Hello,

We are a small firm that builds test vehicles to order for space research groups. We need a tracked lunar rover prototype with a stereo camera mast, a solar panel and a sampling arm. It will show how light tracks behave on loose lunar soil. We expect to sell two a year.

It works indoors in dry, abrasive soil simulant, partly under sun lamps. It must:
- climb 25° of loose soil, and drive 5 m a minute on the level
- press on the ground with no more than 8 kPa on average
- pass over 130 mm rocks, and keep every track down while one stands 130 mm higher
- turn on the spot.

The arm takes loose soil and stones up to 45 mm and 0.5 kg, from the ground up to 200 mm ahead of the tracks. The camera lenses sit at least 650 mm up and 150 mm apart, and look 60° to either side.

Two people load it into a van, so the limits are 50 kg, 1.2 m long, 1.05 m wide and 1.1 m high when packed. Visitors lean on things: allow 300 N down on the front edge of the body.

Power comes from the 25 V, 12 Ah pack that our chargers fit (150 x 240 x 56 mm, 2.4 kg). It should last two hours of climbing and come out without opening the electronics. The panel should give 30 W. A stop button, or a lost radio link, must cut all motors and leave the rover standing on its slope.

Parts and work should stay under 60,000 euros a rover. We have a general workshop with welding, lathes, printers and mills. Nearby suppliers do casting, sheet work, moulding, circuit boards, coating, gear cutting and extrusion.

Please tell us plainly where a target can't be met.

Regards

# The design

**1. What the soil and the visitors ask**

I aim at 40 kg, but the sum of the pieces comes nearer to 45 kg, so I calculate with 45.
- Weight: 441 N, or about 110 N a crawler.
- 25° slope: 441 x sin 25° = 186 N, or 47 N a belt.
- Visitor: 300 N at the nose edge, 320 mm ahead of the rocker axis, gives 96 N m of pitch.
- Body's own imbalance with the arm stretched ahead: 4.1 kg at 614 mm and a 0.5 kg stone at 923 mm ahead of that axis give 29 N m. Column, head and nose add about 10, panel and tail take back about 8, which leaves 31 N m.

**2. Four short crawlers**

Two long tracks would be simpler. On a 130 mm rock, though, a rigid track stands on the rock and one end. Turning on the spot would also scrape a metre of belt sideways through the soil. Four crawlers, each steered, avoid both.

Each belt is 85 mm wide with a flat run of 192 mm between its outer rollers. That gives 441 N / (4 x 0.192 x 0.085 m²) = 6.8 kPa. Each crawler pitches on a pin above the middle of that run, so the load spreads along it.

**3. Keeping all four down**

Springs lose. One that changes a crawler's load by only 30 % over 130 mm has a rate of 0.25 N/mm, and would sag 430 mm under 110 N. Instead, each flank has a rocker, and a differencing bar holds the body at the rockers' mean pitch. With one crawler 130 mm up, its rocker tilts 11.4° over the 660 mm base and moves 5.7° against the body. The stops allow 20°.

The visitor's 96 N m and the body's own 31 go through two 35 mm cranks, so each link carries 1.8 kN. The bar's centre takes both, 3.6 kN. A 12 mm ball bearing there, with 2.4 kN static, would be good for only about 165 N on the nose. So a plain bush with a PTFE liner, 16 mm in bore and 10 long, lies in the links' plane. It sees 23 MPa, where such bushes take over 100, and the ball bearing below it only carries the bar. Beside its hub the bar itself sees about 165 MPa, against a yield of at least 240.

Each rocker axle has two bearings side by side at its crank's end. A single one would see 3.0 kN against 2.9; the pair shares 3.3 kN, or about 3.7 with the crawlers' upward push, and is good for 5.8. A 22 mm sleeve on the axle, between the pair and the outer bearing, keeps the inner rings in place.

The rocker is a 60 x 30 x 2 mm box. With the visitor, a front crawler carries about 243 N at 394 mm, or 96 N m. At the drilled section over the pivot that is 21 MPa. Strength therefore doesn't set its size; the 60 mm depth seats the axle's 56 mm flange.

**4. A drive inside the belt loop**

The drive motor is 124 mm long and the side frames are 66 mm apart, so it can't lie across the crawler. It lies under the upper run and drives the sprocket shaft through a 2:1 bevel pair in a closed, greased case. The slope needs 47 N x 44.5 mm = 2.1 N m. The gearhead's 2.2 N m, doubled, supports the 4 N m rating. At 20 rpm the belt runs 5.6 m a minute. The shaft has its own bearings, so belt pull stays off the gearhead.

**5. Steering without ploughing**

Turning about the point under the rocker axis needs the front noses 57° inward and the rear ones 39° outward. Steering therefore has ±60°.

A front contact patch lies 141 mm from its steering axis. Turned while standing on hard ground, it asks 110 N x 0.9 x 0.141 m = 14 N m. The joint gives 7.8 N m rated and 28 N m peak, so the crawlers must roll while they steer.

**6. One joint, three sizes**

Steering, arm and head need ten slow, stiff joints. Planetary gearing alone, with 1° of play, would let the finger tips wander 11 mm at 639 mm from the shoulder. I use 100:1 strain wave sets, each with one crossed roller bearing. The price aim decides how: we buy component sets and turn the housings ourselves, rather than buy complete actuators.

- **Shoulder:** 0.5 kg at 609 mm is 3 N m. The arm's estimated 4.1 kg, all taken at 300 mm, adds 12. The joint is rated 24 N m.
- **Yaw:** its axis lies 74 mm further back, which makes 18.4 N m. A 25° slope turns that into 7.8 N m, against 24.
- **Elbow:** about 3.3 N m with an estimated 1.2 kg forearm, against 7.8.
- **Wrist, pan, tilt:** under 1 N m, against 5. They take the smallest of the three sizes.
- **Fingers:** 0.5 N m at the lips, 54 mm out, presses with 9 N. A 0.5 kg stone needs 4 N at a friction of 0.6.

The jaws have flat lips for soil. The faces behind toe in by 28°, and so stand parallel at about 50 mm for stones.

**7. A body built round the battery**

The pack hangs in a keel on its own skid plate and comes out downwards after eight screws. The boards sit above it under two hatches. The skid plate is 153 mm over the ground.

The frame is bolted 8 mm plate. Welding would pull the rocker bores out of line and need machining afterwards. Metallised film on the outside turns away lamp heat and peels off for service.

**8. Mast ahead of panel**

The mast stands over the rocker axis with the panel behind it, so the head looks ±75° without touching it. The lenses are about 740 mm up and 180 mm apart. One tall panel would not fit the van. Two leaves fold by 160°, which brings 1,245 mm down to about 980.

**9. Power, stop and cables**

Four driver boards of one layout run sixteen motors. With every axis at its limit they take 17.7 A, and the logic 1 A, of the pack's 20 A. Two relays in series cut the motors on the button, a lost link or a dead computer. Spring brakes then hold drives, steering, yaw, shoulder and elbow.

The crawlers' harnesses leave the body through the hollow rocker axles. The motor joints have loops of slack, most of them with clips or bushes to take the pull. The arm unplugs at the nose deck.

**10. Making two a year**

Patterns and moulds would be spread over two rovers, so nothing needs them.
- **Milled 6061 plate:** walls, mounts, brackets. Pocket corners suit ordinary cutters; plates are thick enough for edge threads.
- **Turned 6061:** housings, caps, hubs. Steps are concentric, with pilots to locate them.
- **7075:** output shafts, stub axles and yaw head, for their threads and loads.
- **Turned stainless 303 and acetal:** axles and road rollers.
- **Laser-cut, bent 5052 and stainless sheet:** belly, lugs, guides. Inside bend radius equals thickness.
- **Rockers:** one piece serves both sides, with a stop slot on each side of the pivot.
- **Bought:** mesh belt, bevel gears, gear motors, strain wave sets, bearings, cameras, solar modules, computer, connectors.

**11. Assembly and service**

1. Build gear cases; check the bevel mesh through the open side before closing.
2. Build crawlers; wrap the open belt round and close it with two screwed lugs.
3. Build the ten joints.
4. Screw the frame together; fit bar, rockers and links.
5. Fit decks, steering units, crawlers, mast, panel and arm.
6. Raise the belly with its boards; plug in from above.
7. Fit the battery, test the stop with the crawlers lifted, close the hatches.

Belts come off without removing wheels. Tension is set with a straight key from ahead.

**12. Check against the brief**

- 25° slope: to be tested. The torque is 2.1 N m on average and an estimated 3 at the rear crawlers, which carry more there. Of the rated 4 N m that leaves 1 for belt friction and sinkage; grip in loose soil is open too.
- Speed: met by calculation, 5.6 m/min against 5.
- Ground pressure: met, 6.8 kPa mean of 8.
- Rocks: met in part, 153 mm clearance under the body, which leaves 23 for sinkage (to be tested), and 5.7° of 20°. Beside the belts the hangers reach down to 43 mm, so a tall rock must pass well inside the tracks. The belts then lean sideways with the body, by up to 5.6°. Climbing a steep 130 mm face is **missed**; the front idler's axle is only about 77 mm up. Before release I need your answer: is it enough if the tracks climb such rocks by a sloping side only, and otherwise straddle them? Steep ones would need the front idlers' axles above 130 mm, and so a new shape of crawler, which the model doesn't have; its length and its room to steer would have to be worked out.
- Turning on the spot: angles met, 57° of 60°; torque on hard ground, up to 14 N m, is above the steering's rated 7.8 and under its peak of 28. How long reducer and motor bear that must be worked out.
- Arm: reaches about 225 mm ahead, where 200 are asked; 0.5 kg and 45 mm stones met by calculation. Loose soil isn't shown: the closed jaws make a trough with open ends, and what it keeps has to be tried.
- Cameras: met, 740 mm (650 asked), 180 mm (150) and ±75° (60°).
- Size: met, about 1,045 x 910 mm, and 980 mm packed; the limits are 1,200 x 1,050 and 1,100.
- Mass: 40 to 45 kg estimated, 50 allowed; to be weighed.
- 300 N on the nose: met by calculation for bar, bearings and rockers, even with the arm stretched ahead and a stone in its jaws. The bar's centre bush then sees 3.6 kN, or 23 MPa, and the paired bearings of each rocker axle about 3.7 kN against 5.8. The links' M6 screws aren't shown to hold: each takes 1.8 kN 6 mm off its seat, and the preload for that is still to be calculated.
- Two hours' climbing: about 98 W (logic 25, brakes 30, drives 43) from 300 Wh gives three hours, or 2.3 with the steering's brakes released too; to be tested.
- Battery removal: met, eight screws from below. Panel: 36 W by its rating; to be tested under the lamps.
- Stop: cuts all motors; holding on the slope to be tested. Holding a sample through a stop is **missed**: wrist, fingers and head have no brakes, so it may drop. Before release the fingers must get self-locking worm gears of the same 0.5 N m, in a new palm, to keep a stone from falling on someone's foot; they make the hand heavier, so the arm's torques and the palm's room in the folded arm must be worked out with them. Spring brakes would lengthen the finger motors, and one of these clears the shoulder's mount by only 2 mm when the arm is folded. The model still has the old palm without worm gears.
- Dust and lamps: to be tested. Joints have lip seals and labyrinths, but the drive motors stand in the belt loop uncovered. They need a cover or a dust-tight make, and the model has neither.
- 60,000 euros: not costed; parts and hours must be priced before release. Served by no tooling, one joint layout, one driver board and own housings.

Another weak spot is the steering bearing. I estimate its static safety at 1.25 with the drive at its current limit, and a larger one doesn't fit the 58 mm barrel. That stays open: either the drive's current limit must come down, or barrel, mount and leg plate must grow for a larger bearing. A rear crawler lifted high by rocks would also meet the body's sill when its nose is steered far inward, so the controller narrows that limit from 60° to 30°.

design.py (build123d, millimetres) builds the pieces and their assembly, and ends with product, the parts list, where each made piece names the folder of its shop programs. Its other words: bodies: what moves as one, the first standing still; joins: how the copies of a body hold; joints: a tree, each at 0 in the pose drawn; stops: copies that meet at the end of a range; loops: pins that close a linkage; couples: gears, screws, belts and cables; cables: drawn only; order: each copy with the way it comes from, and how far; show: about six seconds of the product at work; yearly: how many are made in a year; spec: the ratings, loads, sizes and flows of such a product; drives: what moves each axis; tools: tool points with their payload. Part 1 of 5:

FILE: design.py
"""Four-crawler lunar rover with rocker suspension, stereo mast, solar panel and sampling arm."""
from collections import defaultdict, namedtuple
from math import acos, asin, atan, atan2, cos, degrees, dist, pi, radians, sin, tan

from build123d import *


# ---------------------------------------------------------------- threads (ISO metric coarse)
PITCH = {2: 0.4, 2.5: 0.45, 3: 0.5, 4: 0.7, 5: 0.8, 6: 1.0}
CLEAR = {2: 2.4, 2.5: 2.9, 3: 3.4, 4: 4.5, 5: 5.5, 6: 6.6}
CAP_HEAD = {2: 3.8, 2.5: 4.5, 3: 5.5, 4: 7, 5: 8.5, 6: 10}
COUNTERBORE = {2.5: 5, 3: 6, 4: 8, 5: 10}
PANEL_HOLE = {16: 16.2, 20: 20.3, 22: 22.3}  # 16 and 22 to IEC 60947-5-1
SMALL_WASHER_T = {3: 0.5, 4: 0.8}  # ISO 7089
HEX_KEY = {2: 1.5, 2.5: 2, 3: 2.5, 4: 3, 5: 4, 6: 5}
LEAD_IN = 0.4
SLIP = 0.04  # off a pilot's diameter
PRESS = 0.04  # on a shaft's diameter
NIP = 0.08  # off the depth of a crossed roller bearing's seats, so that both rings are clamped
SQUEEZE = 0.3  # on the diameter of a rubber seal or bush
BEARING_PRESS = {16: 0.01, 28: 0.01, 30: 0.01, 42: 0.02}  # off the seat of a bearing's outer ring: M7, and N7 at the rockers

# ---------------------------------------------------------------- cables and their nylon P-clips
THICK, MEDIUM, THIN, WIRE = 8, 6, 4, 2.5
CLIP_W, CLIP_T, CLIP_LEGS, CLIP_HOLE_D, CLIP_REACH = 10, 1.2, 2.6, 4.4, 8  # the reach is from the cable's side to the screw

# ---------------------------------------------------------------- body
BODY_HALF = 250
NOSE_Y, STEP_Y, TAIL_Y = -320, -168, 260
DECK_Z, NOSE_Z, SILL_Z, KEEL_Z = 345, 290, 220, 156
KEEL_HALF = 138
WALL_T, DECK_T, BELLY_T = 8, 3, 1.5
WALL_RIM, WALL_WEB, POCKET_R = 12, 3, 7
FILM_T = 0.5
INNER_HALF = BODY_HALF - WALL_T
FLOOR_Z = SILL_Z + BELLY_T
SPINE_W, SEAT_W, SPINE_T, SPINE_WINDOW, SPINE_WINDOW_Y = 102, 90, 8, (64, 90), -95
SPINE_SCREW_X = 25
FRONT_WALL_Y, BULKHEAD_Y, REAR_WALL_Y = NOSE_Y + WALL_T / 2, STEP_Y + WALL_T / 2, TAIL_Y - WALL_T / 2
WALL_SCREW_Z = {FRONT_WALL_Y: (236, 272), BULKHEAD_Y: (236, 272, 326), REAR_WALL_Y: (236, 272, 326)}
DECK_L, DECK_Y = TAIL_Y - STEP_Y, (STEP_Y + TAIL_Y) / 2
DECK_W, DECK_SCREW_Y, HATCH_GAP = 78, 196, 0.3  # under its blanket the deck is a strip between two service hatches
DECK_PORT_D = 24  # under mast and post, round the flanges of their cable bushes
HATCH_SCREW_X, HATCH_SCREW_Y = 45, (-186, -62, 62, 186)  # from the deck's middle
NOSE_SIDE_Y, BELLY_SIDE_Y = (-295, -195), (-295, -110, 70, 235)
DECK_END_X, KEEL_SCREW_X = 105, 90
CONTROL_Z, ANTENNA_Z, ANTENNA_L, ANTENNA_REACH = 280, 225, 110, 30
REAR_FITTINGS = {"Stop button": (0, CONTROL_Z, 22, 47), "Main switch": (-60, CONTROL_Z, 16, 32), "Start button": (-105, CONTROL_Z, 16, 26),
                 "Charging socket": (60, CONTROL_Z, 16, 22), "Antenna": (105, ANTENNA_Z, 16, 13)}  # x, z, thread and depth in the rear wall
NOSE_PORT, PORT_D = (64, -192), 20  # the arm's harness is plugged into the nose deck here
ARM_SOCKET_H, ARM_PLUG_D, ARM_PLUG_L, ARM_PLUG_KNEE, ARM_PLUG_RISE, ARM_PLUG_TURN = 14, 19, 34, 21, 35, 10

# ---------------------------------------------------------------- suspension
ROCKER_X, ROCKER_Z = 273, 292
ROCKER_W, ROCKER_H, ROCKER_WALL, ROCKER_HALF = 30, 60, 2, 315
ROCKER_RANGE, ROCKER_STOP_R, ROCKER_STOP_D = 20, 56, 12
STUB_D, STUB_BORE, STUB_FLANGE_D, STUB_FLANGE_T, STUB_PCD = 30, 20, 56, 7, 40
HUB_D, HUB_T, HUB_SPIGOT_D = 58, 4, 48
PIVOT_D, PIVOT_L, PIVOT_FLANGE_D, PIVOT_PCD = 52, 43, 76, 64
CRANK_R, CRANK_T, CRANK_HUB_R, CRANK_HUB_L, SHIM_T = 35, 12, 23, 28, 1
CRANK_SLIT, CRANK_EAR, PINCH_Y, PINCH_SPACING = 2, 30, 22, 14  # two M6 screws draw the hub shut, which then holds 80 N m without play
CRANK_KEY, CRANK_KEY_SHAFT, CRANK_KEY_HUB, STUB_KEYED_BORE = (8, 7, 25), 4, 3.3, 18  # DIN 6885 for a 30 shaft, with its two depths
CIRCLIP_T, CIRCLIP_GROOVE_D, CIRCLIP_GROOVE_W = 1.5, 28.6, 1.6  # DIN 471, 30
CRANK_X = BODY_HALF - PIVOT_L - SHIM_T - CRANK_T
CRANK_HUB_X = CRANK_X + CRANK_T - CRANK_HUB_L
BALL_W, ROD_END_L, ROD_END_THREAD, WASHER_T = 9, 30, 12, 1.6  # rod end M6, ISO 12240-4
LINK_X, LINK_L, LINK_Z = CRANK_X - WASHER_T - BALL_W / 2, 90, ROCKER_Z + CRANK_R
BAR_W, BAR_T, BAR_HUB_D, BAR_HUB_BORE, BAR_HUB_H = 32, 12, 38, 28, 23
BAR_BUSH = (16, 18, 10)  # at the hub's top, in the plane of the links, whose load it takes; the ball bearing below carries the bar
BAR_SHOULDER = BAR_HUB_H - BAR_BUSH[2]
BAR_POST_D, BAR_SPIGOT_D = 24, 16
BAR_Z = LINK_Z - BALL_W / 2 - WASHER_T - BAR_T
JUNCTION_Y, JUNCTION = 262, (28, 56, 24)
RIVET_NUT_D, RIVET_NUT_HEAD_T = 5, 0.8  # blind rivet nut M3
HARNESS_Y = 4.5  # two harnesses lie side by side in each stub axle
ROCKER_CLIP_Y, ROCKER_CLIP_SLOPE = 165, 35

# ---------------------------------------------------------------- steering and legs
STEER_X, STEER_Y, STEER_RANGE = 320, 278, 60
# A rear crawler that a rock lifts would meet the sill when its nose is steered far inward. The controller reads the rockers' angle at the differencing
# bar, and narrows that one limit from 60 degrees, where the rocker's tail is up 6, to 30 where it is up 12 or more. A turn on the spot steers those noses
# outward. The crawlers roll while they are steered; on the spot and on hard ground the front ones need up to half their peak torque
MOUNT_T, MOUNT_RECESS = 12, 8
MOUNT_SCREW_Y, NUT_BAR = (-20, 0, 20), (24, 56, 10)
TRACK_X, SPROCKET_Y = 400, 330
LEG_T, HANGER_T, HANGER_TOP_HALF = 10, 10, 44
HANGER_SCREWS = (-12, 12, 36)  # along the hanger's top, toward the rover's end
LEG_PORT, LEG_PORT_D = (11, 56), 15  # the drive cable passes the leg plate here, in a rubber bush
HANGER_CLIP, HANGER_CLIP_SLOPE = (-46, 146), 15  # it is clipped flat to the hanger at the keel's height, and turns in under the belt there

# ---------------------------------------------------------------- crawler (X rearward, Y up, Z across; origin on the ground under the sprocket)
BELT_W, BELT_T = 85, 3
LUG_COUNT, LUG_BASE, LUG_H, LUG_T, RIVET_Z, RIVET_HOLE_D = 46, 13, 8, 1, 9, 2.2
CLOSING_LUGS = (11, 12)  # the belt's ends are lapped under these two, which are screwed on
GUIDE_W, GUIDE_L, GUIDE_H, GUIDE_T = 32, 8, 5, 1  # behind each lug; it runs in the rollers' waists
SPROCKET_R, IDLER_R, WHEEL_T, WHEEL_Z = 43, 32, 6, 25
TEETH, TOOTH_H, TOOTH_ROOT, TOOTH_TIP = 14, 2.8, 4.6, 2.6
LUG_PITCH = 2 * pi * (SPROCKET_R + BELT_T / 2) / TEETH
MESH_OPENING, MESH_ROWS = (6, 7), (-28, -14, 0, 14, 28)
SPROCKET_AT, REAR_IDLER_AT = (0, 178), (70, 62)
BEAM_RISE = 3  # degrees, toward the nose
BEAM_H, BEAM_T, BEAM_TAIL, BEAM_NOSE = 34, 8, 14, 24
TENSION_TRAVEL, SLACK_TRAVEL = 5, 8  # of the front idler: to take up stretch, and to close the belt
BLOCK_BACK, BLOCK_H, BLOCK_T, BLOCK_SCREWS = 45, 16, 10, (-38, -22)  # the tension block on each beam, from the front idler
FRAME_Z, FRAME_T = 33, 4
BEAM_Z = FRAME_Z + FRAME_T
PIVOT_ALONG, CRAWLER_STOP_R, CRAWLER_RANGE = 135, 34, 25  # from the rear idler
SPACER_ALONG, SPACER_D = (62, 170, 246), 10
CLIP_BAR_ALONG, CLIP_BAR_T = SPACER_ALONG[1], 8  # the middle spacer is a flat bar, and carries the clip before the motor's socket
ROLLER_D, ROLLER_WAIST_D, ROLLER_WAIST_W = 32, 20, GUIDE_W + 2
ROLLERS_AT = [(32 - 64 * k, LUG_H + BELT_T + ROLLER_D / 2) for k in range(4)]
AXLE_D, AXLE_SHOULDER_D, IDLER_HUB_D, IDLER_SEAT_D = 8, 10, 26, 22
WHEEL_HOLES, SPROCKET_HOLE_D, SPROCKET_HOLE_PCD, IDLER_HOLE_D, IDLER_HOLE_PCD = 7, 14, 54, 10, 43
PIN_D, PIN_COLLAR_D, PIN_COLLAR_T, BUSH_D, BUSH_FLANGE_T = 12, 18, 2, 14, 1
HANGER_Z = BEAM_Z + BEAM_T + BUSH_FLANGE_T + PIN_COLLAR_T
DRIVE_SLOPE = 25  # the motor lies under the upper run
CASE_W, CASE_R, CASE_BORE, CASE_NOSE, CASE_NOSE_BORE, CASE_NOSE_DEPTH, CASE_THROAT = 40, 31, 46, 38, 33, 6, 25
CASE_FEET = ((0, -68), (28, -62))  # from the sprocket
COVER_T, COVER_SPIGOT, COVER_PCD = 3.5, 6, 54
FLANGE_D, FLANGE_T, FLANGE_PCD, FLANGE_SPIGOT = 46, 4, 39, 2
SKIRT_D, SKIRT_BORE, SKIRT_NOTCH_D, SKIRT_PLAY = 27.5, 24, 7, 0.03  # the motor flange's skirt backs the pinion's bearing
SHAFT_D, SHAFT_END_D, SHAFT_COLLAR_D, SPROCKET_HUB_D, SPROCKET_L = 12, 10, 16, 22, 12
# The bevel pair is case-hardened and runs in grease. At the current limit, with a load factor of 1.5, flanks bear 1230 MPa of 1500 and roots 440 of 600
BEVEL_M, BEVEL_FACE, PINION_TEETH, BEVEL_TEETH = 1.25, 7, 16, 32
PINION_BEARING_Z, PINION_KEY_Z, PINION_END = 24.5, 29, 36  # from the cones' apex
PINION_KEY_L, PINION_SHIM_T = 12, 0.5  # a pack of shims lies on each side of the bearing; a leaf moved across sets the backlash
PINION_CIRCLIP_T, PINION_GROOVE_D, PINION_GROOVE_W = 1, 14.3, 1.1  # DIN 471, 15

# ---------------------------------------------------------------- gear motors and strain wave joints
Motor = namedtuple("Motor", "name d gear can rear shaft reach flat pilot pcd screw screws grams amps")  # amps: the current that gives its joint's peak torque
DRIVE_MOTOR = Motor("planetary gear motor 32 mm, 24 V 20 W, 190 to 1, 2.2 N m, encoder and spring brake", 32, 44, 54, 26, 8, 20, 0, 19, 26, 3, 4, 480, 1.2)
MOTOR_36 = Motor("planetary gear motor 36 mm, 24 V 20 W, 14 to 1, 0.4 N m, encoder and spring brake", 36, 18, 26, 18, 8, 16, 11.1, 22, 28, 3, 4, 250, 1.65)
MOTOR_28 = Motor("planetary gear motor 28 mm, 24 V 20 W, 14 to 1, 0.35 N m, encoder and spring brake", 28, 20, 32, 20, 6, 15, 10, 16, 22, 3, 4, 190, 0.97)
MOTOR_22 = Motor("planetary gear motor 22 mm, 24 V 6 W, 14 to 1, 0.1 N m, encoder with rear socket", 22, 17, 26, 9, 5, 15, 8.6, 12, 17, 2, 3, 90, 0.39)
FINGER_MOTOR = Motor("planetary gear motor 16 mm, 24 V 2 W, 850 to 1, 0.5 N m, encoder", 16, 14, 16, 5, 4, 12, 7, 7, 12, 2, 2, 35, 0.13)
MOTOR_SOCKET, SOCKET_RISE, BRAKE_AMPS = (11, 8), 4, 0.3
CARRIER_RIM = 3
Size = namedtuple("Size", "no rated peak grams spline_d spline_w spline_pcd spline_screws spline_m pitch_d cup_l boss_d boss_t boss_bore boss_pcd boss_m hub_d "
                          "housing_d cup_bore seat bearing cap_pcd seal flange_d flange_t out_pcd out_m out_screws pilot_d mount_z motor")
SIZE_17 = Size(17, 24, 54, (75, 30, 45), 60, 6.5, 54, 12, 3, 43.18, 21.4, 27.2, 3.6, 10, 19, 5, 18.8, 70, 46, 25, (30, 55, 10), 62, (40, 47), 66, 7, 54, 4, 12, 30, 4, MOTOR_36)
SIZE_14 = Size(14, 7.8, 28, (45, 18, 27), 50, 6, 44, 6, 3, 35.56, 18.5, 23, 3, 11, 17, 4, 14.6, 58, 38, 22, (25, 41, 8), 49, (30, 37), 54, 7, 44, 4, 6, 20, 3, MOTOR_28)
SIZE_11 = Size(11, 5, 11, (25, 10, 15), 40, 5, 35, 6, 2.5, 27.94, 17.2, 17.8, 2.4, 6, 12, 3, 12.5, 50, 30, 21, (20, 36, 8), 42, (25, 32), 46, 6, 36, 3, 4, 16, 3, MOTOR_22)
WAVE_RATIO, MOTOR_HOLE_L, BOSS_RING_T, MAGNET_T = 100, 5, 1, 2.8
# The flexsplines' screws are of class 12.9; M3, M4 and M5, tightened to 2, 4.5 and 9 N m, hold 18, 43 and 77 N m
BOSS_SCREW_L, BOSS_THREAD_L = {3: 14, 4: 16, 5: 16}, {3: 8, 4: 10, 5: 10}
CAP_T, CAP_SPIGOT, SEAL_W, LABYRINTH, PILOT_H, OUTPUT_BORE = 5, 1, 4, 1, 2.5, 6
SPLINE_SCREW_SEAT = 9  # over the mount's underside


def output_depth(size):
    """From the circular spline's seat down to the output face."""
    return size.seat + size.bearing[2] + CAP_SPIGOT + CAP_T + LABYRINTH + size.flange_t


LEG_Z = ROCKER_Z - ROCKER_H / 2 - MOUNT_T - SIZE_14.mount_z - output_depth(SIZE_14) - LEG_T

# ---------------------------------------------------------------- arm (X from the shoulder back over the column, where the arm is parked)
ARM_Y = -240
YAW_POSE, SHOULDER_POSE, ELBOW_POSE = 134, 5, -172
YAW_RANGE, SHOULDER_RANGE, ELBOW_RANGE = (60, 300), (0, 215), (-175, 150)  # stretched out straight ahead, they are 180, 180 and 0
PEDESTAL_D, PEDESTAL_H, PEDESTAL_PCD, PEDESTAL_FLANGE_T, PEDESTAL_FLARE_D = 90, 18, 80, 5, 72
YAW_READER_TURN = -150  # the reader faces the deck's plug in the middle of the yaw range
YAW_CLIP_ANGLE, YAW_CLIP_FLAT = -15, 1.5  # the yaw motor's lead is clipped to a flat of the yaw head
YAW_HEAD_T, COLUMN_SPIGOT, COLUMN_H, COLUMN_WALL = 20, 6, 58, 2
COLUMN_SEAM, SEAM_W, SEAM_DEPTH = 26, 3, 0.5  # the seam round the column, measured from its top
COLUMN_PORT_D = 15  # the yaw motor's plug passes it
SHOULDER_X, SHOULDER_Y, SHOULDER_Z, BRACKET_T, TONGUE_SCREW_X = -74, 16, 95, 8, 24
TONGUE_DOWEL_X, TONGUE_DOWEL_DROP, TONGUE_DOWEL_D = 17, 9, 4  # from the shoulder's axis
UPPER_ARM_L, UPPER_ARM_H, UPPER_ARM_T = 300, 32, 20
CHANNEL_ENDS, CHANNEL_W, CHANNEL_FLOOR = (48, 258), 24, 3
ARM_PORT_ALONG, ARM_PORT_D, CLIP_ALONG, CLIP_LAND = 185, 18, 224, 14  # the elbow's harness passes the channel's floor to a clip behind it
SPLITTER, SPLITTER_SCREWS, SPLITTER_GRIP, SPLITTER_ALONG, SPLITTER_SEAT = (48, 20, 14), 12, 8, 135, 10  # one in the channel, one behind the elbow
ELBOW_BRACKET_T, ELBOW_CORNER_R, WRIST_FLAT, WRIST_BACK, WRIST_SCREW = 20, 6, 31, 38, 20
FOREARM_D, FOREARM_WALL, FOREARM_L, SOCKET_L = 25, 2, 222, 22
COLLAR_ALONG, COLLAR_D, COLLAR_L, COLLAR_WAY_R, COLLAR_WAY_D = 150, 40, 18, 18.6, 3.5
TOOL_HUB_D, TOOL_HUB_L, TOOL_HUB_SEAM, TOOL_PCD = 38, 46, 16, 25
PALM_T, PALM_WALL_Y, PALM_WALL_T = 4, 11, 3
FINGER_X, FINGER_Y, FINGER_Z, FINGER_T, FINGER_L = 26, 22.5, 15, 6, 60
FINGER_PAD, JAW_L, JAW_T, JAW_TOE, FACING_T = 2 * FINGER_Y, 25, 5, 28, 2  # the jaws face each other over their whole width
LIP_L, LIP_R, FINGER_RANGE = 11, 1, (-66, 0.5)  # at 0 the lips' facings lie flat on each other; beyond it they are squeezed

# ---------------------------------------------------------------- mast and head
MAST_Y, MAST_W, MAST_WALL, MAST_L = 0, 40, 2, 300
FOOT_T, MAST_FOOT_W, MAST_FOOT_SCREWS = 6, 76, 60
MAST_TOP_W, MAST_TOP_T, MAST_TOP_SCREWS = 62, 4, 52
TILT_Y, TILT_Z, TILT_FACE_X, TILT_FLAT, TILT_READER_TURN = -25, 38, 26, 46, 60
PAN_RANGE, TILT_RANGE = (-75, 75), (-60, 30)  # at any tilt the head stays 10 clear of the panel
UPRIGHT_SCREWS, CAMERA_BAR_SCREWS = 16, 18
CAMERA_BAR_HALF, CAMERA_BAR_H, CAMERA_BAR_T, CAMERA_BAR_DEPTH = 65, 50, 3, 34
CAMERA, CAMERA_FRONT, CAMERA_DROP = (50, 42, 60), 55, 4
CAMERA_SCREW_Y, CAMERA_SCREW_Z = 27, 13
LENS_D, LENS_L, HOOD_T = 30, 36, 1

# ---------------------------------------------------------------- solar panel
POST_Y, POST_D, POST_WALL, POST_L = 163, 25, 2, 575
POST_FOOT_W, POST_FOOT_SCREWS = 70, 54
CABLE_BUSH_D = 16  # in the post's foot; the modules' plugs pass the hole
POST_SOCKET_D, POST_SOCKET_L, POST_SOCKET_FLOOR, POST_SOCKET_PCD = 38, 45, 10, 28
PANEL_Y, PANEL_Z = 126, 655
CLAMP_W, CLAMP_H, CLAMP_CAP, CLAMP_GAP, CLAMP_SCREW_X = 48, 24, 18, 1, 18
LEAF_W, LEAF_H, LEAF_T, LEAF_FLANGE, LEAF_GAP = 490, 285, 2, 23, 20
LEAF_BEND_R, LEAF_RIM, LEAF_SCREW_X, LEAF_SCREW_Y = 6, 45, 16, 15
MODULE_MARGIN, MODULE_T, MODULE_OUTLET_X = 10, 2, 60
HINGE_BACK, HINGE_R, HINGE_T, HINGE_PLAY, HINGE_SCREWS, HINGE_STOP_R, FOLD_RANGE = 32, 29, 3, 0.5, (36, 72), 20, 160
FRICTION_D, FRICTION_T = 26, LEAF_T + HINGE_PLAY
DISC_SPRING_T, DISC_SPRING_FREE, DISC_SPRING_FITTED = 0.7, 1.0, 0.78  # DIN 2093 A 12.5, which so gives 660 N

# ---------------------------------------------------------------- battery and boards
BATTERY, BATTERY_Y, BATTERY_PLAY, VOLTS = (150, 240, 56), 10, 0.5, 25
BATTERY_BAY, SKID, SKID_T = (204, 300), (268, 330), 3  # the opening in the keel, and the plate under it
SKID_SCREW_X, SKID_SCREW_Y = 120, (-141, -47, 47, 141)  # from the battery's middle, as are the straps
STRAP_Y, STRAP_W, STRAP_T, STRAP_FOOT = (-70, 70), 24, 2, 22
END_STOP_W, END_STOP_H, END_STOP_SCREW_X = 100, 18, 35
CLINCH_HOLE_D = 5.4  # for self-clinching nuts M4
PAD_FREE, PAD_FITTED = 5, 3.5  # foam under the battery
TRAY, TRAY_Y, TRAY_T, TRAY_SCREW_X, TRAY_SCREW_Y = (330, 300), -5, 2, 154, 130
BOARD, BOARD_T, BOARD_HOLES, STANDOFF_L = (120, 84), 1.6, (110, 74), 10
DRIVERS_AT, POWER_AT, COMPUTER_AT = ((72, -5), (-72, -5), (72, -102), (-72, -102)), (-72, 92), (72, 92)
DRIVERS = ("Driver board", "Driver board", "Arm driver board", "Head driver board")  # one layout; they differ in the resistors that set the currents
DRIVER_MOTORS = {"Driver board": (DRIVE_MOTOR, MOTOR_28, DRIVE_MOTOR, MOTOR_28), "Arm driver board": (MOTOR_36, MOTOR_36, MOTOR_28, MOTOR_22),
                 "Head driver board": (FINGER_MOTOR, FINGER_MOTOR, MOTOR_22, MOTOR_22)}
HARNESS_PLUGS, BUS_PLUG, SENSOR_PLUG = ((0, 32), (0, -32)), (-48, 0), (50, -18)  # on a driver board
OUTPUT_PLUGS = ((39, -33), (-39, -33), (13, -33), (-13, -33))  # on the power board, as are the next
COMPUTER_PLUG, BATTERY_PLUG, SWITCH_PLUG, STOP_PLUG, START_PLUG = (53, -9), (-41, 33), (-50, 23), (38, -2), (38, -12)

X, Y, Z = Vector(1, 0, 0), Vector(0, 1, 0), Vector(0, 0, 1)
UP, DOWN = (Align.CENTER, Align.CENTER, Align.MIN), (Align.CENTER, Align.CENTER, Align.MAX)
SIDES = (1, -1)


# ================================================================ features
def at(x=0.0, y=0.0, z=0.0, up=Z, along=None):
    """A place whose own z points `up`, and whose own x lies `along`."""
    return Location(Plane((x, y, z), x_dir=along or (Y if abs(up.X) > 0.9 else X), z_dir=up))


def polar(r, angle):
    return r * cos(radians(angle)), r * sin(radians(angle))


def ring_of(pcd, count, z=0.0, up=Z, start=0.0):
    return [at(*polar(pcd / 2, start + 360 * k / count), z, up) for k in range(count)]


def square_of(w, z=0.0, up=Z, h=None):
    return [at(i * w / 2, j * (h or w) / 2, z, up) for i in SIDES for j in SIDES]


def drill(places, d, depth):
    with Locations(*places):
        Cylinder(d / 2, depth, align=DOWN, mode=Mode.SUBTRACT)


def tap(places, m, depth, blind=True):
    drill(places, m, depth)
    if blind:
        drill(places, m - PITCH[m], depth + 2 * PITCH[m])


def counterbore(places, m, head_depth, depth):
    drill(places, COUNTERBORE[m], head_depth)
    drill(places, CLEAR[m], depth)


def countersink(places, m, depth):
    """For an ISO 10642 head."""
    drill(places, CLEAR[m], depth)
    with Locations(*places):
        Cone(CLEAR[m] / 2, 1.12 * m, 1.12 * m - CLEAR[m] / 2, align=DOWN, mode=Mode.SUBTRACT)


def half_section(*corners, lead_in=LEAD_IN):
    """The half section of a round piece through (diameter, z) corners, counter-clockwise; its square outer corners get a lead-in."""
    points, outline = [Vector(d / 2, z) for d, z in corners], []
    for before, p, after in zip(points[-1:] + points, points, points[1:] + points[:1]):
        a, b = p - before, after - p
        if lead_in and p.X > 0 and a.normalized().cross(b.normalized()).Z > 0.99 and min(a.length, b.length) > 2.2 * lead_in:
            outline += [p - a.normalized() * lead_in, p + b.normalized() * lead_in]
        else:
            outline.append(p)
    with BuildSketch(Plane.XZ) as section:
        Polygon(*outline, align=None)
    return section.sketch


def rounded_outline(*corners):
    """A plate's outline, as a band drawn round (x, y, radius) discs that are listed counter-clockwise."""
    normals = band_normals(corners)
    with BuildSketch() as outline:
        with BuildLine():
            for k, (x, y, r) in enumerate(corners):
                come, go, (nx, ny, nr) = normals[k - 1], normals[k], corners[(k + 1) % len(corners)]
                if r:
                    CenterArc((x, y), r, come, (go - come) % 360)
                Line(Vector(x, y) + polar(r, go), Vector(nx, ny) + polar(nr, go))
        make_face()
    return outline.sketch


def band_normals(discs):
    """The outward direction of each straight run of a band round (x, y, radius) discs."""
    pairs = zip(discs, [*discs[1:], discs[0]])
    return [degrees(atan2(b[1] - a[1], b[0] - a[0]) - acos((a[2] - b[2]) / dist(a[:2], b[:2]))) for a, b in pairs]


def blend_corners(sketch, r):
    """Rounds the sharp corners where two bands meet."""
    def is_sharp(corner):
        a, b = (edge.tangent_at(corner.center()) for edge in sketch.edges() if edge.distance_to(corner) < 1e-5)
        return a.cross(b).length > 0.01
    with BuildSketch() as outline:
        add(sketch)
        fillet(outline.vertices().filter_by(is_sharp), r)
    return outline.sketch


def bent_section(plane, corners, t, r):
    """The section of a bent sheet with square bends: one face runs through `corners`, the metal lies to its left."""
    face = [Vector(c) for c in corners]
    lefts = [Z.cross(b - a).normalized() * t for a, b in zip(face, face[1:])]
    back = [face[0] + lefts[0], *(p + a + b for p, a, b in zip(face[1:], lefts, lefts[1:])), face[-1] + lefts[-1]]
    outside = [a.cross(b).Z > 0 for a, b in zip(lefts, lefts[1:])]
    with BuildSketch(plane) as section:
        with BuildLine():
            FilletPolyline(*face, radius=[r + t * o for o in outside])
            FilletPolyline(*back, radius=[r + t * (not o) for o in outside])
            Line(face[0], back[0])
            Line(face[-1], back[-1])
        make_face()
    return section.sketch


def arc_slot(centre, r, middle, half_angle, pin_d, play=0.2):
    """A slot for a stop pin, whose ends the pin meets at `half_angle` to either side."""
    half = half_angle - degrees(play / 2 / r)
    with BuildSketch() as slot:
        with BuildLine(mode=Mode.PRIVATE):
            path = CenterArc(centre, r, middle - half, 2 * half)
        SlotArc(path, pin_d + play)
    return slot.sketch


def keyway(x, y, z, w, length, depth):
    """A DIN 6885 keyway along z, on the +x side of a shaft."""
    with BuildSketch(Plane.YZ.offset(x - depth)) as slot:
        with Locations((y, z)):
            SlotOverall(length, w, rotation=90)
    return slot.sketch


# ================================================================ standard parts
def hex_socket(top, key, depth):
    with BuildSketch(Plane.XY.offset(top)) as socket:
        RegularPolygon(key / 2, 6, major_radius=False)
    extrude(socket.sketch, amount=-depth, mode=Mode.SUBTRACT)


def make_screw(standard, m, length):
    tip = [(0, -length), (0.76 * m, -length), (m, -length + 0.12 * m)]
    with BuildPart() as screw:
        if standard == "ISO4762":
            revolve(half_section(*tip, (m, 0), (CAP_HEAD[m], 0), (CAP_HEAD[m], m), (0, m), lead_in=0), Axis.Z)
            hex_socket(m, HEX_KEY[m], 0.55 * m)
        elif standard == "ISO7380":
            revolve(half_section(*tip, (m, 0), (1.9 * m, 0), (1.9 * m, 0.1 * m), (1.5 * m, 0.38 * m), (0.9 * m, 0.55 * m), (0, 0.55 * m), lead_in=0), Axis.Z)
            hex_socket(0.55 * m, 0.62 * m, 0.35 * m)
        elif standard == "ISO10642":
            revolve(half_section(*tip, (m, -0.62 * m), (2.24 * m, 0), (0, 0), lead_in=0), Axis.Z)
            hex_socket(0, 0.62 * m, 0.4 * m)
        else:
            revolve(half_section(*tip, (m, 0), (0, 0), lead_in=0), Axis.Z)
            hex_socket(0, m / 2, 0.4 * m)
    return screw.part


def make_ring(bore, outside, width):
    """A washer, shim, seal or magnet ring."""
    with BuildPart() as ring:
        Cylinder(outside / 2, width, align=UP)
        Hole(bore / 2)
    return ring.part


def make_disc_spring():
    """Unloaded."""
    with BuildPart() as spring:
        revolve(half_section((12.5, 0), (12.5, DISC_SPRING_T), (6.2, DISC_SPRING_FREE), (6.2, DISC_SPRING_FREE - DISC_SPRING_T), lead_in=0), Axis.Z)
    return spring.part


def make_nut(m, flats, height, collar=0.0):
    with BuildPart() as nut:
        with BuildSketch():
            RegularPolygon(flats / 2, 6, major_radius=False)
        extrude(amount=height)
        if collar:
            Cylinder(0.45 * flats, height + collar, align=UP)
        Hole(m / 2)
    return nut.part


def make_dowel(d, length):
    with BuildPart() as dowel:
        Cylinder(d / 2, length, align=UP)
        chamfer(dowel.edges().filter_by(GeomType.CIRCLE), 0.1 * d)
    return dowel.part


def make_threaded_rod(m, length):
    with BuildPart() as rod:
        Cylinder(m / 2, length, align=DOWN)
    return rod.part


def make_rivet():
    grip = LUG_T + BELT_T + GUIDE_T
    with BuildPart() as rivet:
        revolve(half_section((0, -grip - 1.2), (2, -grip - 0.9), (3.5, -grip), (2, -grip), (2, 0), (3.5, 0), (2, 0.9), (0, 1.2), lead_in=0), Axis.Z)
    return rivet.part


def make_clinch_nut():
    with BuildPart() as nut:
        revolve(half_section((4, -0.9), (5.4, -0.9), (5.4, 0), (7.9, 0), (7.9, 2), (4, 2), lead_in=0), Axis.Z)
    return nut.part


def make_rivet_nut():
    """The sheet's face is z = 0."""
    with BuildPart() as nut:
        revolve(half_section((3, -8.2), (RIVET_NUT_D, -8.2), (RIVET_NUT_D, 0), (8, 0), (8, RIVET_NUT_HEAD_T), (3.7, RIVET_NUT_HEAD_T), (3.7, -4.5), (3, -4.5), lead_in=0.2), Axis.Z)
    return nut.part


def make_key(w, h, length):
    """Lies along z, its underside on x = 0."""
    with BuildPart() as key:
        extrude(keyway(0, 0, 0, w, length, 0), amount=h)
    return key.part


def make_bearing_ring(bore, outside, width, inner):
    parting = bore + 0.32 * (outside - bore)
    low, high = (bore, parting) if inner else (parting + 0.1, outside)
    with BuildPart() as ring:
        if inner:
            revolve(half_section((low, 0), (high, 0), (high, width), (low, width), lead_in=0.2), Axis.Z)
        else:
            race = outside - 0.32 * (outside - bore)
            revolve(half_section((low, 0.3), (race, 0.3), (race, 0), (high, 0), (high, width), (race, width), (race, width - 0.3), (low, width - 0.3), lead_in=0.2), Axis.Z)
    return ring.part


def make_crossed_roller_ring(size, inner):
    bore, outside, width = size.bearing
    pitch, roller = 0.495 * (bore + outside), 0.27 * width
    edge, vee = (pitch - 0.5, pitch + 2 * roller) if inner else (pitch + 0.5, pitch + 2 * roller + 0.5)
    track = [(edge, 0), (edge, width / 2 - roller), (vee, width / 2), (edge, width / 2 + roller), (edge, width)]
    with BuildPart() as ring:
        revolve(half_section(*([(bore, 0), *track, (bore, width)] if inner else [(outside, 0), (outside, width), *track[::-1]]), lead_in=0.3), Axis.Z)
    return ring.part


def make_flanged_bush():
    with BuildPart() as bush:
        revolve(half_section((PIN_D + 0.05, -BEAM_T), (BUSH_D + PRESS, -BEAM_T), (BUSH_D + PRESS, 0), (20, 0), (20, BUSH_FLANGE_T), (PIN_D + 0.05, BUSH_FLANGE_T), lead_in=0), Axis.Z)
    return bush.part


def make_circlip(groove_d, t, width):
    with BuildPart() as clip:
        with BuildSketch():
            Circle(groove_d / 2 + width)
            Circle(groove_d / 2, mode=Mode.SUBTRACT)
            Rectangle(groove_d, 3, align=(Align.MAX, Align.CENTER), mode=Mode.SUBTRACT)
        extrude(amount=t)
    return clip.part


def make_rod_end():
    with BuildPart() as end:
        Cylinder(9, 6.75, rotation=(90, 0, 0))
        with Locations((0, 0, -ROD_END_L)):
            Cylinder(5, ROD_END_L - 7.7, align=UP)
        with BuildSketch(Plane.XY.offset(-ROD_END_L)):
            RegularPolygon(5.5, 6, major_radius=False)
        extrude(amount=5)
        drill([at(z=-ROD_END_L, up=-Z)], 6, ROD_END_THREAD)
        Sphere(6.38, mode=Mode.SUBTRACT)
    return end.part


def make_rod_end_ball():
    with BuildPart() as ball:
        Sphere(6.35)
        Box(13, BALL_W, 13, mode=Mode.INTERSECT)
        Cylinder(3, BALL_W, rotation=(90, 0, 0), mode=Mode.SUBTRACT)
    return ball.part


def motor_holes(motor, z=0.0, up=Z):
    return ring_of(motor.pcd, motor.screws, z, up, start=45 if motor.screws == 4 else 90)


def make_gearhead(motor):
    """A gear motor's face lies on z = 0, its shaft points to -z."""
    bore, carrier = motor.shaft + 0.1, motor.shaft + CARRIER_RIM + 0.2
    with BuildPart() as head:
        revolve(half_section((bore, -2), (motor.pilot - SLIP, -2), (motor.pilot - SLIP, 0), (motor.d, 0), (motor.d, motor.gear), (0, motor.gear), (0, 6), (carrier, 6), (carrier, 3.95), (bore, 3.95)), Axis.Z)
        drill(motor_holes(motor, up=-Z), motor.screw, MOTOR_HOLE_L)
    return head.part


def make_motor_can(motor):
    with BuildPart() as can:
        revolve(half_section((0, motor.gear), (motor.d - 1, motor.gear), (motor.d - 1, motor.gear + motor.can), (0, motor.gear + motor.can)), Axis.Z)
    return can.part


def motor_socket(motor):
    """The mouth of the encoder's keyed socket: on its side, or on its end for the motor that hangs in the mast."""
    end = motor.gear + motor.can + motor.rear
    return at(z=end + SOCKET_RISE) if motor is MOTOR_22 else at(motor.d / 2 + SOCKET_RISE, 0, end - motor.rear / 2, X)


def make_motor_encoder(motor):
    """The encoder, with the brake where there is one."""
    low = motor.gear + motor.can
    with BuildPart() as encoder:
        revolve(half_section((0, low), (motor.d, low), (motor.d, low + motor.rear), (0, low + motor.rear), lead_in=1), Axis.Z)
        with Locations(motor_socket(motor)):
            Box(min(MOTOR_SOCKET[0], motor.d / 2), min(MOTOR_SOCKET[1], motor.rear - 1), 2 * SOCKET_RISE, align=DOWN)
    return encoder.part


def end_screw(motor):
    return 4 if motor.shaft == 8 else 3


def make_motor_shaft(motor):
    d, carrier = motor.shaft - 0.02, motor.shaft + CARRIER_RIM
    with BuildPart() as shaft:
        revolve(half_section((0, -motor.reach), (d, -motor.reach), (d, 4), (carrier, 4), (carrier, 6), (0, 6), lead_in=0.2), Axis.Z)
        if motor.flat:
            with Locations((motor.shaft / 2 - 0.51, 0, -motor.reach)):
                Box(2, motor.shaft, motor.flat, align=(Align.MIN, Align.CENTER, Align.MIN), mode=Mode.SUBTRACT)
        else:
            extrude(keyway(motor.shaft / 2, 0, PINION_KEY_Z - CASE_NOSE - FLANGE_T, 2, PINION_KEY_L, 1.2), amount=2, mode=Mode.SUBTRACT)
        if motor not in (DRIVE_MOTOR, FINGER_MOTOR):
            drill([at(z=-motor.reach, up=-Z)], end_screw(motor), 9)
    return shaft.part


def make_circular_spline(size):
    with BuildPart() as ring:
        revolve(half_section((1.002 * size.pitch_d, 0), (size.spline_d - 0.02, 0), (size.spline_d - 0.02, size.spline_w), (1.002 * size.pitch_d, size.spline_w)), Axis.Z)
        drill(ring_of(size.spline_pcd, size.spline_screws, size.spline_w), CLEAR[size.spline_m], size.spline_w)
    return ring.part


def make_flexspline(size):
    d, t, low, top = 0.993 * size.pitch_d, 0.024 * size.pitch_d, -size.cup_l, size.spline_w
    with BuildPart() as cup:
        revolve(half_section((size.boss_bore, low), (size.boss_d, low), (size.boss_d, low + 0.3), (d - 4 * t, low + 0.3), (d - t / 2, low + 2 * t), (d - t / 2, -0.5), (d, 0), (d, top), (d - 1.5 * t, top),
                             (d - 1.5 * t, low + 2.3 * t), (d - 4.5 * t, low + 0.8), (size.boss_d, low + 0.8), (size.boss_d, low + size.boss_t), (size.boss_bore, low + size.boss_t), lead_in=0), Axis.Z)
        drill(ring_of(size.boss_pcd, 6, low + size.boss_t), CLEAR[size.boss_m], size.boss_t)
    return cup.part


def make_wave_generator(size):
    d, top, balls, motor = 0.95 * size.pitch_d, size.spline_w - 0.3, 0.82 * size.pitch_d, size.motor
    with BuildPart() as plug:
        revolve(half_section((0, 0), (d, 0), (d, top), (balls + 2, top), (balls + 2, top - 1), (balls - 2, top - 1), (balls - 2, top), (size.hub_d, top), (size.hub_d, motor.flat), (0, motor.flat), lead_in=0), Axis.Z)
        with BuildSketch():  # ordered with a flat in the bore, in place of set screws that the mount would hide
            Circle(motor.shaft / 2)
            with Locations((motor.shaft / 2 - 0.5, 0)):
                Rectangle(2, motor.shaft, align=(Align.MIN, Align.CENTER), mode=Mode.SUBTRACT)
        extrude(amount=motor.flat, mode=Mode.SUBTRACT)
    return plug.part


def make_angle_reader(outside, bore):
    """Screwed in from the side of a housing of these diameters, whose face is z = 0."""
    reach = (outside - bore) / 2 + 0.3
    with BuildPart() as reader:
        revolve(half_section((0, -reach), (4, -reach), (4, 0), (7, 0), (7, 4), (0, 4), lead_in=0.3), Axis.Z)
    return reader.part


def make_bar_magnet():
    """A magnet ring on a steel hub, between the bar post's shoulder and the inner ring of the bar's bearing."""
    bore, length = BEARING_16101[0] + 0.02, BAR_SHOULDER - BEARING_16101[2]
    low, top = (length - MAGNET_T) / 2, (length + MAGNET_T) / 2
    with BuildPart() as ring:
        revolve(half_section((bore, 0), (16, 0), (16, low), (BAR_HUB_BORE - 2, low), (BAR_HUB_BORE - 2, top), (16, top), (16, length), (bore, length), lead_in=0.3), Axis.Z)
    return ring.part


def bevel_tooth(teeth, mate):
    """One tooth of a straight bevel gear on the +x side; the cone's apex is the origin and the gear lies toward +z."""
    cone, r = atan(teeth / mate), BEVEL_M * teeth / 2
    slant, virtual = r / sin(cone), r / cos(cone)
    base = virtual * cos(radians(20))
    involute = lambda radius: tan(a := acos(min(base / radius, 1))) - a
    flank = []
    for height in (-1.5, -0.5, 0, 0.5, 1):
        radius = virtual + height * BEVEL_M
        half = (pi * BEVEL_M / 4 - 0.05) / virtual + involute(virtual) - involute(radius)
        flank.append((radius * cos(half) - virtual, radius * sin(half)))
    heel = [Vector(r + u * cos(cone), v, slant * cos(cone) - u * sin(cone)) for u, v in flank + [(u, -v) for u, v in flank[::-1]]]
    return Solid.make_loft([Wire.make_polygon([p * f for p in heel]) for f in (1, 1 - BEVEL_FACE / slant)], ruled=True)


def make_bevel_wheel():
    with BuildPart() as wheel:
        revolve(half_section((SHAFT_D, 2), (20, 2), (20, 7.8), (26.5, 7.8), (38.6, 11.4), (35.5, 13), (SHAFT_COLLAR_D, 13), (SHAFT_COLLAR_D, 14), (SHAFT_D, 14), lead_in=0), Axis.Z)
        with PolarLocations(0, BEVEL_TEETH):
            add(bevel_tooth(BEVEL_TEETH, PINION_TEETH))
        Box(SHAFT_D / 2 + 1.8, 4, 30, align=(Align.MIN, Align.CENTER, Align.CENTER), mode=Mode.SUBTRACT)
    return wheel.part


def make_bevel_pinion():
    """A 6902 bearing between its shoulder and a circlip locates it, and keeps the teeth's thrust and side load off the gearhead."""
    bore, seat, shoulder = DRIVE_MOTOR.shaft, BEARING_6902[0] + 0.01, PINION_BEARING_Z - PINION_SHIM_T
    flank = PINION_CIRCLIP_Z + PINION_CIRCLIP_T
    groove = [(seat, flank - PINION_GROOVE_W), (PINION_GROOVE_D, flank - PINION_GROOVE_W), (PINION_GROOVE_D, flank), (seat, flank)]
    with BuildPart() as pinion:
        revolve(half_section((bore, 14.2), (11.8, 14.2), (17.2, 20.7), (18, 21), (18, shoulder), (seat, shoulder), *groove, (seat, PINION_END - 0.5), (seat - 1, PINION_END), (bore, PINION_END), lead_in=0), Axis.Z)
        with PolarLocations(0, PINION_TEETH, 180 / PINION_TEETH):
            add(bevel_tooth(PINION_TEETH, BEVEL_TEETH))
        Box(bore / 2 + 1, 2, PINION_END, align=(Align.MIN, Align.CENTER, Align.MIN), mode=Mode.SUBTRACT)  # DIN 6885, 2 x 2
    return pinion.part


def make_battery_pad():
    with BuildPart() as pad:
        Box(BATTERY[0] - 10, STRAP_W, PAD_FREE, align=UP)
    return pad.part


def make_junction_box():
    with BuildPart() as box:
        Box(*JUNCTION, align=UP)
        fillet(box.edges().filter_by(Axis.Z), 5)
        chamfer(box.edges().group_by(Axis.Z)[-1], 2)
        drill(junction_screws(JUNCTION[2]), CLEAR[3], JUNCTION[2])
        drill(junction_screws(JUNCTION[2]), COUNTERBORE[3], JUNCTION[2] - 4)
    return box.part


def junction_screws(z):
    return [at(0, j * 20, z) for j in SIDES]


def splitter_screws(z):
    return [at(side * SPLITTER_SCREWS / 2, 0, z) for side in SIDES]


def splitter_end(side):
    """The mouth of the socket for a harness."""
    return at(side * (SPLITTER[0] / 2 + SOCKET_RISE), 0, SPLITTER[2] / 2, side * X)


def splitter_tap(i, j):
    """The mouth of the socket for one motor or angle reader."""
    return at(i * (SPLITTER[0] / 2 - 7), j * SPLITTER[1] / 4, SPLITTER[2] + SOCKET_RISE)


def make_splitter():
    with BuildPart() as box:
        Box(*SPLITTER, align=UP)
        fillet(box.edges().filter_by(Axis.Z), 2)
        with Locations(*map(splitter_end, SIDES)):
            Cylinder(6, SOCKET_RISE, align=DOWN)
        with Locations(*(splitter_tap(i, j) for i in SIDES for j in SIDES)):
            Cylinder(4, SOCKET_RISE, align=DOWN)
        counterbore(splitter_screws(SPLITTER[2]), 3, SPLITTER[2] - SPLITTER_GRIP, SPLITTER[2])
    return box.part


def camera_screws(x, up):
    return [at(x, -CAMERA_SCREW_Y, j * CAMERA_SCREW_Z, up) for j in SIDES]


def make_camera():
    """In the tilt axis' frame, looking toward -y."""
    w, depth, h = CAMERA
    with BuildPart() as camera:
        with Locations((0, depth / 2 - CAMERA_FRONT, -CAMERA_DROP)):
            Box(w, depth, h)
        chamfer(camera.edges().filter_by(Axis.Y), 2)
        for side in SIDES:
            drill(camera_screws(side * w / 2, side * X), 3, 7)
    return camera.part


def make_lens():
    with BuildPart() as lens:
        revolve(half_section((0, 0), (LENS_D + 3, 0), (LENS_D + 3, 6), (LENS_D - 2, 6), (LENS_D - 2, 11), (LENS_D, 11), (LENS_D, 20), (LENS_D - 2, 20), (LENS_D - 2, 25), (LENS_D, 25), (LENS_D, LENS_L),
                             (LENS_D - 4, LENS_L), (LENS_D - 8, LENS_L - 4), (0, LENS_L - 3)), Axis.Z)
    return lens.part


def make_camera_plug():
    with BuildPart() as plug:
        revolve(half_section((0, 0), (14, 0), (14, 18), (8, 24), (0, 24)), Axis.Z)
    return plug.part


def make_solar_module():
    with BuildPart() as module:
        Box(LEAF_W - 2 * MODULE_MARGIN, LEAF_H - 2 * MODULE_MARGIN, MODULE_T, align=UP)
        with Locations((MODULE_OUTLET_X, 0)):
            Cylinder(7, 10, align=DOWN)  # the lead's outlet passes the leaf
    return module.part


def make_battery():
    with BuildPart() as battery:
        Box(*BATTERY, align=UP)
        fillet(battery.edges().filter_by(Axis.Y), 4)
        with Locations((0, BATTERY[1] / 2, BATTERY[2] / 2)):
            Box(110, 8, 16, align=(Align.CENTER, Align.MIN, Align.CENTER))  # sockets for load, charger and solar modules
    return battery.part


def connector_nose(play):
    """The part of the arm's plug that enters its socket; a flat keys it."""
    with BuildSketch(Plane.XY.offset(ARM_SOCKET_H)) as nose:
        Circle(8 + play)
        with Locations((7 + play, 0)):
            Rectangle(2, 16, align=(Align.MIN, Align.CENTER), mode=Mode.SUBTRACT)
    return nose.sketch


def make_arm_socket():
    """The deck's face is z = 0."""
    with BuildPart() as socket:
        revolve(half_section((0, -12), (PORT_D, -12), (PORT_D, 0), (27, 0), (27, 4), (24, 4), (24, ARM_SOCKET_H), (0, ARM_SOCKET_H)), Axis.Z)
        extrude(connector_nose(0.03), amount=-ARM_SOCKET_H, mode=Mode.SUBTRACT)
    return socket.part


ARM_PLUG_BARREL = Pos(0, 0, ARM_PLUG_KNEE) * Rot(0, 90 - ARM_PLUG_RISE, 0)


def make_arm_plug():
    """Stands on its socket, in the same frame; the barrel slants toward +x."""
    d = ARM_PLUG_D
    with BuildPart() as plug:
        revolve(half_section((0, ARM_SOCKET_H), (d + 2, ARM_SOCKET_H), (d + 2, ARM_PLUG_KNEE + 8), (d - 4, ARM_PLUG_KNEE + 11), (0, ARM_PLUG_KNEE + 11)), Axis.Z)
        with Locations(ARM_PLUG_BARREL * Pos(0, 0, 2)):
            Cylinder(d / 2, ARM_PLUG_L - 2, align=UP)
        split(bisect_by=Plane.XY.offset(ARM_SOCKET_H))
        extrude(connector_nose(0), amount=-ARM_SOCKET_H)
    return plug.part


def make_cable_bush(hole, bore, flange):
    with BuildPart() as bush:
        revolve(half_section((bore, -12), (hole + SQUEEZE, -12), (hole + SQUEEZE, 0), (flange, 0), (flange, 1.5), (bore, 1.5)), Axis.Z)
    return bush.part


def make_grommet(hole, bore, wall):
    """The wall's face is z = 0."""
    lip = hole + 4
    with BuildPart() as grommet:
        revolve(half_section((bore, -wall - 2), (lip, -wall - 2), (lip, -wall), (hole, -wall), (hole, 0), (lip, 0), (lip, 2), (bore, 2), lead_in=0.6), Axis.Z)
    return grommet.part


def clip_way(d):
    """Where the cable lies in a P-clip whose screw stands on the origin; z runs along the cable."""
    return at(-d / 2 - CLIP_REACH, 0, d / 2 + CLIP_T, Y)

def make_p_clip(d):
    """Drawn closed."""
    x, _, z = clip_way(d).position
    loop, bend, upper = (d + CLIP_T) / 2, 1 + CLIP_T / 2, CLIP_LEGS - CLIP_T / 2
    fall = degrees(asin((z - upper - bend) / (loop + bend)))
    knee = x + polar(loop + bend, fall)[0]
    with BuildPart() as clip:
        with BuildLine(Plane.XZ) as band:
            Line((CLIP_W / 2, CLIP_T / 2), (x, CLIP_T / 2))
            CenterArc((x, z), loop, -90, -270 - fall)
            CenterArc((knee, upper + bend), bend, 180 - fall, 90 + fall)
            Line((knee, upper), (CLIP_W / 2, upper))
        with BuildSketch(Plane((CLIP_W / 2, 0, CLIP_T / 2), x_dir=Y, z_dir=-X)):
            Rectangle(CLIP_W, CLIP_T)
        sweep(path=band.line)
        Hole(CLIP_HOLE_D / 2)
        fillet(clip.edges().filter_by(Axis.Z).group_by(Axis.X)[-1], 0.4 * CLIP_W)
    return clip.part


def make_harness_grommet():
    with BuildPart() as grommet:
        Cylinder((STUB_BORE + SQUEEZE) / 2, 12)
        with Locations((0, HARNESS_Y), (0, -HARNESS_Y)):
            Hole(THICK / 2)
    return grommet.part


def make_computer():
    with BuildPart() as computer:
        Box(*BOARD, BOARD_T, align=UP)
        drill(square_of(BOARD_HOLES[0], BOARD_T, h=BOARD_HOLES[1]), 3.2, BOARD_T)
        Box(90, 60, 18, align=UP)  # sockets and heat sink
        with BuildSketch(Plane.XY.offset(18)):
            with GridLocations(6, 0, 9, 1):
                Rectangle(2, 50)
        extrude(amount=10)
    return computer.part


def make_panel_control(fitting, collar, head, rise):
    """A button, switch or socket for one round hole; the wall's face is z = 0."""
    thread, depth = REAR_FITTINGS[fitting][2:]
    with BuildPart() as control:
        revolve(half_section((0, -depth), (thread - 2, -depth), (thread - 2, -13), (thread, -13), (thread, 0), (collar, 0), (collar, 0.28 * rise), (head / 2, 0.28 * rise), (head / 2, rise / 2), (head, rise / 2), (head, 0.8 * rise), (0.7 * head, rise), (0, rise)), Axis.Z)
    return control.part


def make_antenna():
    """The wall's face is z = 0; the whip points along y."""
    thread, depth = REAR_FITTINGS["Antenna"][2:]
    with BuildPart() as antenna:
        revolve(half_section((0, -depth), (thread, -depth), (thread, 0), (20, 0), (20, 8), (13, 8), (13, ANTENNA_REACH + 7), (0, ANTENNA_REACH + 7)), Axis.Z)
        with Locations(at(z=ANTENNA_REACH, up=Y)):
            Cone(5, 4, ANTENNA_L, align=UP)
    return antenna.part


# ================================================================ crawler
def on_beam(along):
    """A point of the beam's middle line, `along` ahead of the rear idler."""
    dx, dy = polar(along, 180 - BEAM_RISE)
    return REAR_IDLER_AT[0] + dx, REAR_IDLER_AT[1] + dy


def belt_wheels(idler_along, out):
    """The wheels that shape the belt, with radii to a line `out` beyond their rims."""
    return [(*SPROCKET_AT, SPROCKET_R + out), (*on_beam(idler_along), IDLER_R + out), *((*ROLLERS_AT[k], ROLLER_D / 2 + out) for k in (-1, 0)), (*REAR_IDLER_AT, IDLER_R + out)]


def belt_runs(idler_along):
    """For each wheel: its disc, the angle at which the belt arrives, the angle of wrap and the straight run that follows."""
    wheels = belt_wheels(idler_along, BELT_T / 2)
    normals = band_normals(wheels)
    return [(a, normals[k - 1], (normals[k] - normals[k - 1]) % 360, (dist(a[:2], b[:2]) ** 2 - (a[2] - b[2]) ** 2) ** 0.5) for k, (a, b) in enumerate(zip(wheels, wheels[1:] + wheels[:1]))]


def tensioned_idler():
    """Where the front idler stands when the belt is taut."""
    along = 300
    for _ in range(20):
        along += (LUG_COUNT * LUG_PITCH - sum(radians(wrap) * wheel[2] + run for wheel, _, wrap, run in belt_runs(along))) / 2
    return along


IDLER_ALONG = tensioned_idler()
CRAWLER_PIVOT = on_beam(PIVOT_ALONG)


def on_belt(s, across=0.0):
    """The place on the belt's outer face, `s` from the first tooth that it meets: z outward, x along the belt."""
    runs = belt_runs(IDLER_ALONG)
    s = (s + (180 + DRIVE_SLOPE - runs[0][1]) * TEETH / 360 % 1 * LUG_PITCH) % (LUG_COUNT * LUG_PITCH)
    for (x, y, r), come, wrap, run in runs:
        arc = radians(wrap) * r
        if s <= arc + run:
            angle = come + degrees(min(s, arc) / r)
            out, onward = Vector(polar(1, angle)), Vector(polar(1, angle + 90))
            return at(*(Vector(x, y, across) + out * (r + BELT_T / 2) + onward * max(s - arc, 0)), out, onward)
        s -= arc + run


def lug_places(across=0.0):
    return [on_belt((k + 0.5) * LUG_PITCH, across) for k in range(LUG_COUNT)]


def make_mesh_belt():
    """An open length of mesh, shown closed: its two ends are flattened to half thickness and lapped."""
    lap = (CLOSING_LUGS[0] + 0.5) * LUG_PITCH - LUG_BASE / 2, (CLOSING_LUGS[-1] + 0.5) * LUG_PITCH + LUG_BASE / 2
    with BuildPart() as belt:
        extrude(rounded_outline(*belt_wheels(IDLER_ALONG, BELT_T)), amount=BELT_W / 2, both=True)
        extrude(rounded_outline(*belt_wheels(IDLER_ALONG, 0)), amount=BELT_W / 2, both=True, mode=Mode.SUBTRACT)
        with Locations(*(on_belt(k * LUG_PITCH, row) for k in range(LUG_COUNT) for row in MESH_ROWS)):
            Box(*MESH_OPENING, 3 * BELT_T, mode=Mode.SUBTRACT)
        with Locations(*(place for side in SIDES for place in lug_places(side * RIVET_Z))):
            Box(RIVET_HOLE_D, RIVET_HOLE_D, 3 * BELT_T, mode=Mode.SUBTRACT)
        with Locations(on_belt(lap[0]), on_belt(lap[1]) * Pos(0, 0, -BELT_T)):  # the outer and the inner end
            Box(0.4, BELT_W, BELT_T, mode=Mode.SUBTRACT)
        with Locations(*(place * Pos(0, 0, 0.02 - BELT_T) for place in lug_places())):  # the rivets hold the mesh flat on each guide
            Box(GUIDE_L + 0.1, GUIDE_W, GUIDE_T, align=DOWN, mode=Mode.SUBTRACT)
    return belt.part


def make_lug():
    with BuildPart() as lug:
        extrude(bent_section(Plane.XZ, [(-LUG_BASE / 2, 0), (LUG_BASE / 2, 0), (LUG_BASE / 2, LUG_H)], LUG_T, LUG_T), amount=BELT_W / 2, both=True)
        drill([at(0, side * RIVET_Z, LUG_T) for side in SIDES], RIVET_HOLE_D, LUG_T)
    return lug.part


def make_belt_guide():
    """z = 0 lies on the mesh."""
    half = GUIDE_W / 2
    with BuildPart() as guide:
        extrude(bent_section(Plane.YZ, [(-half, GUIDE_H), (-half, 0), (half, 0), (half, GUIDE_H)], GUIDE_T, GUIDE_T), amount=GUIDE_L / 2, both=True)
        drill([at(0, side * RIVET_Z, GUIDE_T) for side in SIDES], RIVET_HOLE_D, GUIDE_T)
    return guide.part


def case_feet():
    return [(SPROCKET_AT[0] + x, SPROCKET_AT[1] + y) for x, y in CASE_FEET]


def make_side_frame():
    (front_foot, rear_foot), first, last = case_feet(), ROLLERS_AT[0], ROLLERS_AT[-1]
    with BuildPart() as frame:
        with BuildSketch():
            add(rounded_outline((*REAR_IDLER_AT, 12), (*rear_foot, 10), (*front_foot, 10), (*on_beam(PIVOT_ALONG + 12), 12)))
            add(rounded_outline((*REAR_IDLER_AT, 12), (*on_beam(SPACER_ALONG[-1]), 12), (*last, 9), (*first, 9)))
            with Locations(*(((a[0] + b[0]) / 2, first[1] - 9) for a, b in zip(ROLLERS_AT, ROLLERS_AT[1:]))):
                SlotOverall(42, 24, mode=Mode.SUBTRACT)  # soil falls out between the rollers
            add(rounded_outline((38, 80, 3), (16, 98, 3), (-22, 98, 3), (-42, 80, 3)), mode=Mode.SUBTRACT)
        extrude(amount=FRAME_T)
        drill([at(*p, FRAME_T) for p in (REAR_IDLER_AT, *ROLLERS_AT, *map(on_beam, SPACER_ALONG))], CLEAR[4], FRAME_T)
        drill([at(*p, FRAME_T) for p in case_feet()], CLEAR[5], FRAME_T)
        drill([at(*CRAWLER_PIVOT, FRAME_T)], BUSH_D + 1, FRAME_T)
    return frame.part


def idler_slot(x):
    """The taut idler's axle stands at x."""
    with BuildSketch() as slot:
        with Locations((x + (TENSION_TRAVEL - SLACK_TRAVEL) / 2, 0)):
            SlotCenterToCenter(TENSION_TRAVEL + SLACK_TRAVEL, AXLE_D + 0.1)
    return slot.sketch
